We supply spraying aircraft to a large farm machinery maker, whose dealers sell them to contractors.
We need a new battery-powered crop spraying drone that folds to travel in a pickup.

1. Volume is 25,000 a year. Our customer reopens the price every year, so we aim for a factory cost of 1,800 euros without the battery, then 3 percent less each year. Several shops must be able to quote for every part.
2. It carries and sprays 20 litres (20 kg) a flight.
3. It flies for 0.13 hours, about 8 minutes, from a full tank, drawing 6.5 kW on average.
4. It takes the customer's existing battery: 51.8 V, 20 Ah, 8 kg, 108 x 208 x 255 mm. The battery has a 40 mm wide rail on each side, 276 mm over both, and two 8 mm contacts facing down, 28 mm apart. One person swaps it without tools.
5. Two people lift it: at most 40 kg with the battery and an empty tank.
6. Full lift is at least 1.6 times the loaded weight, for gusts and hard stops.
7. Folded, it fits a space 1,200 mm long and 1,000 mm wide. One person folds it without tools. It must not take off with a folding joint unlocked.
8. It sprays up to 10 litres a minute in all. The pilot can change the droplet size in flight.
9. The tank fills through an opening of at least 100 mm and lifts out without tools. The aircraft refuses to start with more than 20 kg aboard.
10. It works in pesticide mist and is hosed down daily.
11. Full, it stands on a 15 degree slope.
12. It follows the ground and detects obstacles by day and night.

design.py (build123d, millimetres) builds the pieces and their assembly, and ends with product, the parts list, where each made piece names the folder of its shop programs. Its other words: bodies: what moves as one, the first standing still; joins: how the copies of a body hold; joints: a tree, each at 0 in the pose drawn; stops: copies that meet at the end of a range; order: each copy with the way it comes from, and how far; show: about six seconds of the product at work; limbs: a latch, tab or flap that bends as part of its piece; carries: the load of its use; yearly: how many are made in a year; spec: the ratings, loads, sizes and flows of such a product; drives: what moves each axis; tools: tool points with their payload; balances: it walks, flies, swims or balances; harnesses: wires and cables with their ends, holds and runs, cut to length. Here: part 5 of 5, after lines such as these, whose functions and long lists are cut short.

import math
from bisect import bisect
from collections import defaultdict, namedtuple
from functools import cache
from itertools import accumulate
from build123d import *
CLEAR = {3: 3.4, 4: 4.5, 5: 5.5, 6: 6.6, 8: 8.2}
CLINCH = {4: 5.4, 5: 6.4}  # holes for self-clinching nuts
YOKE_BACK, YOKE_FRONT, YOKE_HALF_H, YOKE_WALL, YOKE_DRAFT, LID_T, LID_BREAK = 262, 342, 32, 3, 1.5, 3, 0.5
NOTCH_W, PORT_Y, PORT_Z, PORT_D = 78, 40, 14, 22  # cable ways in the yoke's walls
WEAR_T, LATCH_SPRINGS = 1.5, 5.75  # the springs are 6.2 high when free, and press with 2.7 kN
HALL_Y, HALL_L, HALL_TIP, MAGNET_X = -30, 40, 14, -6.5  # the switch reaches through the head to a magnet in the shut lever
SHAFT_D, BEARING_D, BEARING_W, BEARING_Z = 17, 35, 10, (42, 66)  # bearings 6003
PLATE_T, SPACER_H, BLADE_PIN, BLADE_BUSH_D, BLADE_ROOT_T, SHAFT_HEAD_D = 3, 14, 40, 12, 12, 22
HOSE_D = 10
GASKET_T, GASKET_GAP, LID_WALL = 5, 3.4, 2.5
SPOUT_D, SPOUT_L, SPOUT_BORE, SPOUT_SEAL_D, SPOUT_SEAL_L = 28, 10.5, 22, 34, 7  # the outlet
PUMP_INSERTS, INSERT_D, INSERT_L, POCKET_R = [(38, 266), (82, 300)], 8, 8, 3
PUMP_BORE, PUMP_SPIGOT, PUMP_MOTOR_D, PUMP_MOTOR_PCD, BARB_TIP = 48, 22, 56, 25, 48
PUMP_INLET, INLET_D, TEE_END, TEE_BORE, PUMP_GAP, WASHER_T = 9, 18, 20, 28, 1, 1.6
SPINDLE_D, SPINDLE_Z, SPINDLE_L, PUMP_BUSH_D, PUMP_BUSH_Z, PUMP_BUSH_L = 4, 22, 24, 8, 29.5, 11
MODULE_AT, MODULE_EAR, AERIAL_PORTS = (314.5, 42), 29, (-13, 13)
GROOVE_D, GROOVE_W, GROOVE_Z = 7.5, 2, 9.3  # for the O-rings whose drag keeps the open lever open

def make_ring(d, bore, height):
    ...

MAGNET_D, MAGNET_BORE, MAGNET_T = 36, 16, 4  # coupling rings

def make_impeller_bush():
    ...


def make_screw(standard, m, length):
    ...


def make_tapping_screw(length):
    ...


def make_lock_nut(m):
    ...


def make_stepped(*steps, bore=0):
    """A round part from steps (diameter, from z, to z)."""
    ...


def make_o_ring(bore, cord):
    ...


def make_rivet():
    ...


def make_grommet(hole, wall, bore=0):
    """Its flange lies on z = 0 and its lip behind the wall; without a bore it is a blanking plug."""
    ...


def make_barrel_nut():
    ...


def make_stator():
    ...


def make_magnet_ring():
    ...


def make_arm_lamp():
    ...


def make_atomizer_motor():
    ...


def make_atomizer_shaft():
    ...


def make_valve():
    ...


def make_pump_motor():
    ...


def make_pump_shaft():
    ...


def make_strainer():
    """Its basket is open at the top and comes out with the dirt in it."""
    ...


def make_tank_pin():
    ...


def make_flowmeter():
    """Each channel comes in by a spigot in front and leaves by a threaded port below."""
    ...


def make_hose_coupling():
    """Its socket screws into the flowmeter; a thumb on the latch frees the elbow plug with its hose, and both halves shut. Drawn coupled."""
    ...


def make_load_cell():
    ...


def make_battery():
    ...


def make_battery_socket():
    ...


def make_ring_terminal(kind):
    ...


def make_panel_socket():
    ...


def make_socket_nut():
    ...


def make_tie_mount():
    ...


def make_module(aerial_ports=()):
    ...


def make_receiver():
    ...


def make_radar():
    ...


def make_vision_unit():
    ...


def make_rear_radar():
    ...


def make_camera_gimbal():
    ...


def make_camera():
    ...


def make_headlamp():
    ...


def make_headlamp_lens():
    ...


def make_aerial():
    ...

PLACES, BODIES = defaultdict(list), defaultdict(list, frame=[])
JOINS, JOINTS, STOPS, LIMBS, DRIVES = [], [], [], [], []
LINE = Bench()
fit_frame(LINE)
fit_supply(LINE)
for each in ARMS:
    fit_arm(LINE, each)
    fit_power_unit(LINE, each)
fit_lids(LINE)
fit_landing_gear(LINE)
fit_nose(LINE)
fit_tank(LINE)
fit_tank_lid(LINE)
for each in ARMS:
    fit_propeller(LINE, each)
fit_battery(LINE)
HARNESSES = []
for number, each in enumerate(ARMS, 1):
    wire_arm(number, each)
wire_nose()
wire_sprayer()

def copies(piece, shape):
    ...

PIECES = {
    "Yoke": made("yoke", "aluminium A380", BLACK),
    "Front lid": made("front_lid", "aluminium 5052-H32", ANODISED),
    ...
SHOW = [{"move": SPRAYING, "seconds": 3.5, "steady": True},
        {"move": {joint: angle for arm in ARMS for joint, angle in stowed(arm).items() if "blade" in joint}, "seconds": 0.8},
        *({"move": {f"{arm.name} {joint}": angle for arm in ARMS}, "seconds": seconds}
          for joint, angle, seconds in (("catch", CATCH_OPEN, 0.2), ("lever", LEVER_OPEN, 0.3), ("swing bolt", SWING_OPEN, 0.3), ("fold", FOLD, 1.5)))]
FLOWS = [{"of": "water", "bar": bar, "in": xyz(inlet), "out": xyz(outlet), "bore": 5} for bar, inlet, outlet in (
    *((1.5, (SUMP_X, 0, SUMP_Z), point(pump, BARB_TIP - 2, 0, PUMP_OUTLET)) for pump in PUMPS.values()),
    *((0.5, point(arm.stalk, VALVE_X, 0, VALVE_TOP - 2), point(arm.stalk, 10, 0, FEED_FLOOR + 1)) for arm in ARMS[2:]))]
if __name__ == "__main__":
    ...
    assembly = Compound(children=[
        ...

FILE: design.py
        *copies("Port grommet", make_grommet(PORT_D, YOKE_WALL, 19)),  # Port grommet
        *copies("Port plug", make_grommet(PORT_D, YOKE_WALL)),  # Port plug
        *copies("Hose grommet", make_grommet(14, 3, HOSE_D)),  # Hose grommet
        *copies("Lead grommet", make_grommet(8, 3, 5)),  # Lead grommet
        *copies("Coax grommet", make_grommet(8, 3, 1.8)),  # Coax grommet
        *copies("Nose grommet", make_grommet(14, 3, 7)),  # Nose grommet
        *copies("Hose port plug", make_grommet(14, 3)),  # Hose port plug
        *copies("Lead port plug", make_grommet(8, 3)),  # Lead port plug
        *copies("Stalk port plug", make_grommet(14, 9)),  # Stalk port plug
        *copies("Clinch nut M4", make_stepped((7.9, 0, 2), (CLINCH[4], -0.9, 0), bore=4)),  # Clinch nut M4
        *copies("Clinch nut M5", make_stepped((8.7, 0, 2), (CLINCH[5], -0.9, 0), bore=5)),  # Clinch nut M5
        *copies("Barrel nut", make_barrel_nut()),  # Barrel nut
        *copies("Latch screw", make_screw("ISO4762", 6, 40)),  # Latch screw
        *copies("Latch springs", make_ring(12.5, 6.2, LATCH_SPRINGS)),  # Latch springs
        *copies("Drag ring", make_o_ring(GROOVE_D, 1.5)),  # Drag ring
        *copies("Latch switch", make_stepped((6, -HALL_L, 0))),  # Latch switch
        *copies("Latch magnet", make_stepped((4, 0, 3))),  # Latch magnet
        *copies("Rivet", make_rivet()),  # Rivet
        *copies("Stator", make_stator()),  # Stator
        *copies("Magnet ring", make_magnet_ring()),  # Magnet ring
        *copies("Motor bearing outer", make_ring(BEARING_D, 23, BEARING_W)),  # Motor bearing outer
        *copies("Motor bearing inner", make_ring(22.8, SHAFT_D, BEARING_W)),  # Motor bearing inner
        *copies("Bearing spacer", make_ring(22, SHAFT_D + 0.2, BEARING_Z[1] - BEARING_Z[0] - BEARING_W)),  # Bearing spacer
        *copies("Blade bush", make_ring(BLADE_BUSH_D, CLEAR[8], SPACER_H - 0.3)),  # Blade bush
        *copies("Blade washer", make_ring(30, BLADE_BUSH_D + 0.2, 1)),  # Blade washer
        *copies("Arm lamp", make_arm_lamp()),  # Arm lamp
        *copies("Atomizer motor", make_atomizer_motor()),  # Atomizer motor
        *copies("Atomizer shaft", make_atomizer_shaft()),  # Atomizer shaft
        *copies("Spray valve", make_valve()),  # Spray valve
        *copies("Pump motor", make_pump_motor()),  # Pump motor
        *copies("Pump shaft", make_pump_shaft()),  # Pump shaft
        *copies("Coupling magnet", make_ring(MAGNET_D, MAGNET_BORE, MAGNET_T)),  # Coupling magnet
        *copies("Pump spindle", make_stepped((SPINDLE_D, 0, SPINDLE_L))),  # Pump spindle
        *copies("Impeller bush", make_impeller_bush()),  # Impeller bush
        *copies("Thrust washer", make_ring(PUMP_BUSH_D, SPINDLE_D + 0.2, 1)),  # Thrust washer
        *copies("Pump seal", make_o_ring(51.5, 1.5)),  # Pump seal
        *copies("Inlet seal", make_stepped((TEE_BORE + 5, 0, 1.5), (TEE_BORE + 0.4, -10, 0), bore=PUMP_SPIGOT - 0.7)),  # Inlet seal
        *copies("Strainer", make_strainer()),  # Strainer
        *copies("Sump gasket", make_stepped((SPOUT_SEAL_D + 5, 0, 1.5), (SPOUT_SEAL_D + 0.4, -SPOUT_SEAL_L, 0), bore=SPOUT_D - 0.7)),  # Sump gasket
        *copies("Drain plug", make_stepped((30, 0, 9), (20, -9, 0))),  # Drain plug
        *copies("Lid vent", make_grommet(12, LID_WALL)),  # Lid vent
        *copies("Tank insert", make_stepped((12, 0, 1), (INSERT_D + 0.1, -INSERT_L, 0), bore=5)),  # Tank insert
        *copies("Flowmeter", make_flowmeter()),  # Flowmeter
        *copies("Hose coupling", make_hose_coupling()),  # Hose coupling
        *copies("Load cell", make_load_cell()),  # Load cell
        *copies("Tank pin", make_tank_pin()),  # Tank pin
        *copies("Battery", make_battery()),  # Battery
        *copies("Battery socket", make_battery_socket()),  # Battery socket
        *copies("Flight controller", make_module()),  # Flight controller
        *copies("Radio module", make_module(AERIAL_PORTS)),  # Radio module
        *copies("Satellite receiver", make_receiver()),  # Satellite receiver
        *copies("Front radar", make_radar()),  # Front radar
        *copies("Rear radar", make_rear_radar()),  # Rear radar
        *copies("Vision unit", make_vision_unit()),  # Vision unit
        *copies("Camera gimbal", make_camera_gimbal()),  # Camera gimbal
        *copies("Camera", make_camera()),  # Camera
        *copies("Headlamp", make_headlamp()),  # Headlamp
        *copies("Headlamp lens", make_headlamp_lens()),  # Headlamp lens
        *copies("Aerial", make_aerial()),  # Aerial
        *copies("Ring terminal", make_ring_terminal("Ring terminal")),  # Ring terminal
        *copies("Feed terminal", make_ring_terminal("Feed terminal")),  # Feed terminal
        *copies("Feed fuse", make_ring_terminal("Feed fuse")),  # Feed fuse
        *copies("Panel socket", make_panel_socket()),  # Panel socket
        *copies("Socket nut", make_socket_nut()),  # Socket nut
        *copies("Tie mount", make_tie_mount()),  # Tie mount
        *copies("Blade bolt", make_screw("ISO7380", 8, 30)),  # Blade bolt
        *copies("Terminal screw", make_screw("ISO7380", 5, 6)),  # Terminal screw
        *copies("Set screw", make_stepped((3, -6, 0))),  # Set screw
        *copies("Wide washer M4", make_ring(12, 4.3, WASHER_T)),  # Wide washer M4
        *copies("Button screw M3x8", make_screw("ISO7380", 3, 8)),  # Button screw M3x8
        *copies("Button screw M3x35", make_screw("ISO7380", 3, 35)),  # Button screw M3x35
        *copies("Button screw M4x8", make_screw("ISO7380", 4, 8)),  # Button screw M4x8
        *copies("Button screw M4x10", make_screw("ISO7380", 4, 10)),  # Button screw M4x10
        *copies("Button screw M4x12", make_screw("ISO7380", 4, 12)),  # Button screw M4x12
        *copies("Button screw M4x16", make_screw("ISO7380", 4, 16)),  # Button screw M4x16
        *copies("Button screw M4x20", make_screw("ISO7380", 4, 20)),  # Button screw M4x20
        *copies("Button screw M4x30", make_screw("ISO7380", 4, 30)),  # Button screw M4x30
        *copies("Button screw M4x35", make_screw("ISO7380", 4, 35)),  # Button screw M4x35
        *copies("Button screw M5x12", make_screw("ISO7380", 5, 12)),  # Button screw M5x12
        *copies("Button screw M5x16", make_screw("ISO7380", 5, 16)),  # Button screw M5x16
        *copies("Button screw M5x20", make_screw("ISO7380", 5, 20)),  # Button screw M5x20
        *copies("Button screw M5x35", make_screw("ISO7380", 5, 35)),  # Button screw M5x35
        *copies("Button screw M5x40", make_screw("ISO7380", 5, 40)),  # Button screw M5x40
        *copies("Button screw M5x45", make_screw("ISO7380", 5, 45)),  # Button screw M5x45
        *copies("Button screw M6x12", make_screw("ISO7380", 6, 12)),  # Button screw M6x12
        *copies("Cap screw M5x14", make_screw("ISO4762", 5, 14)),  # Cap screw M5x14
        *copies("Cap screw M5x30", make_screw("ISO4762", 5, 30)),  # Cap screw M5x30
        *copies("Cap screw M5x40", make_screw("ISO4762", 5, 40)),  # Cap screw M5x40
        *copies("Cap screw M6x20", make_screw("ISO4762", 6, 20)),  # Cap screw M6x20
        *copies("Tapping screw 9.5", make_tapping_screw(9.5)),  # Tapping screw 9.5
        *copies("Tapping screw 13", make_tapping_screw(13)),  # Tapping screw 13
        *copies("Tapping screw 22", make_tapping_screw(22)),  # Tapping screw 22
        *copies("Lock nut M4", make_lock_nut(4)),  # Lock nut M4
        *copies("Lock nut M5", make_lock_nut(5)),  # Lock nut M5
        *copies("Lock nut M6", make_lock_nut(6)),  # Lock nut M6
        *copies("Lock nut M8", make_lock_nut(8)),  # Lock nut M8
    ])

product = {
    "name": "Folding crop spraying drone",
    "yearly": 25000,
    "pieces": PIECES,
    "bodies": dict(BODIES),
    "joins": JOINS,
    "joints": JOINTS,
    "limbs": LIMBS,
    "stops": STOPS,
    "drives": DRIVES,
    "tools": [{"on": "Tank-1", "at": [-35, 0, 420], "payload_kg": 20}],
    "balances": True,
    "harnesses": HARNESSES,
    "order": LINE.steps,
    "show": SHOW,
    "carries": [{"on": ["Tank-1"], "newtons": 200}],
    "spec": {"grams": 35000, "volts": 51.8, "watts": 6500, "run_hours": 0.13, "flows": FLOWS,
             "loads": [{"on": "Motor mount-1", "newtons": 260, "way": [0, 0, 1]}]},
}
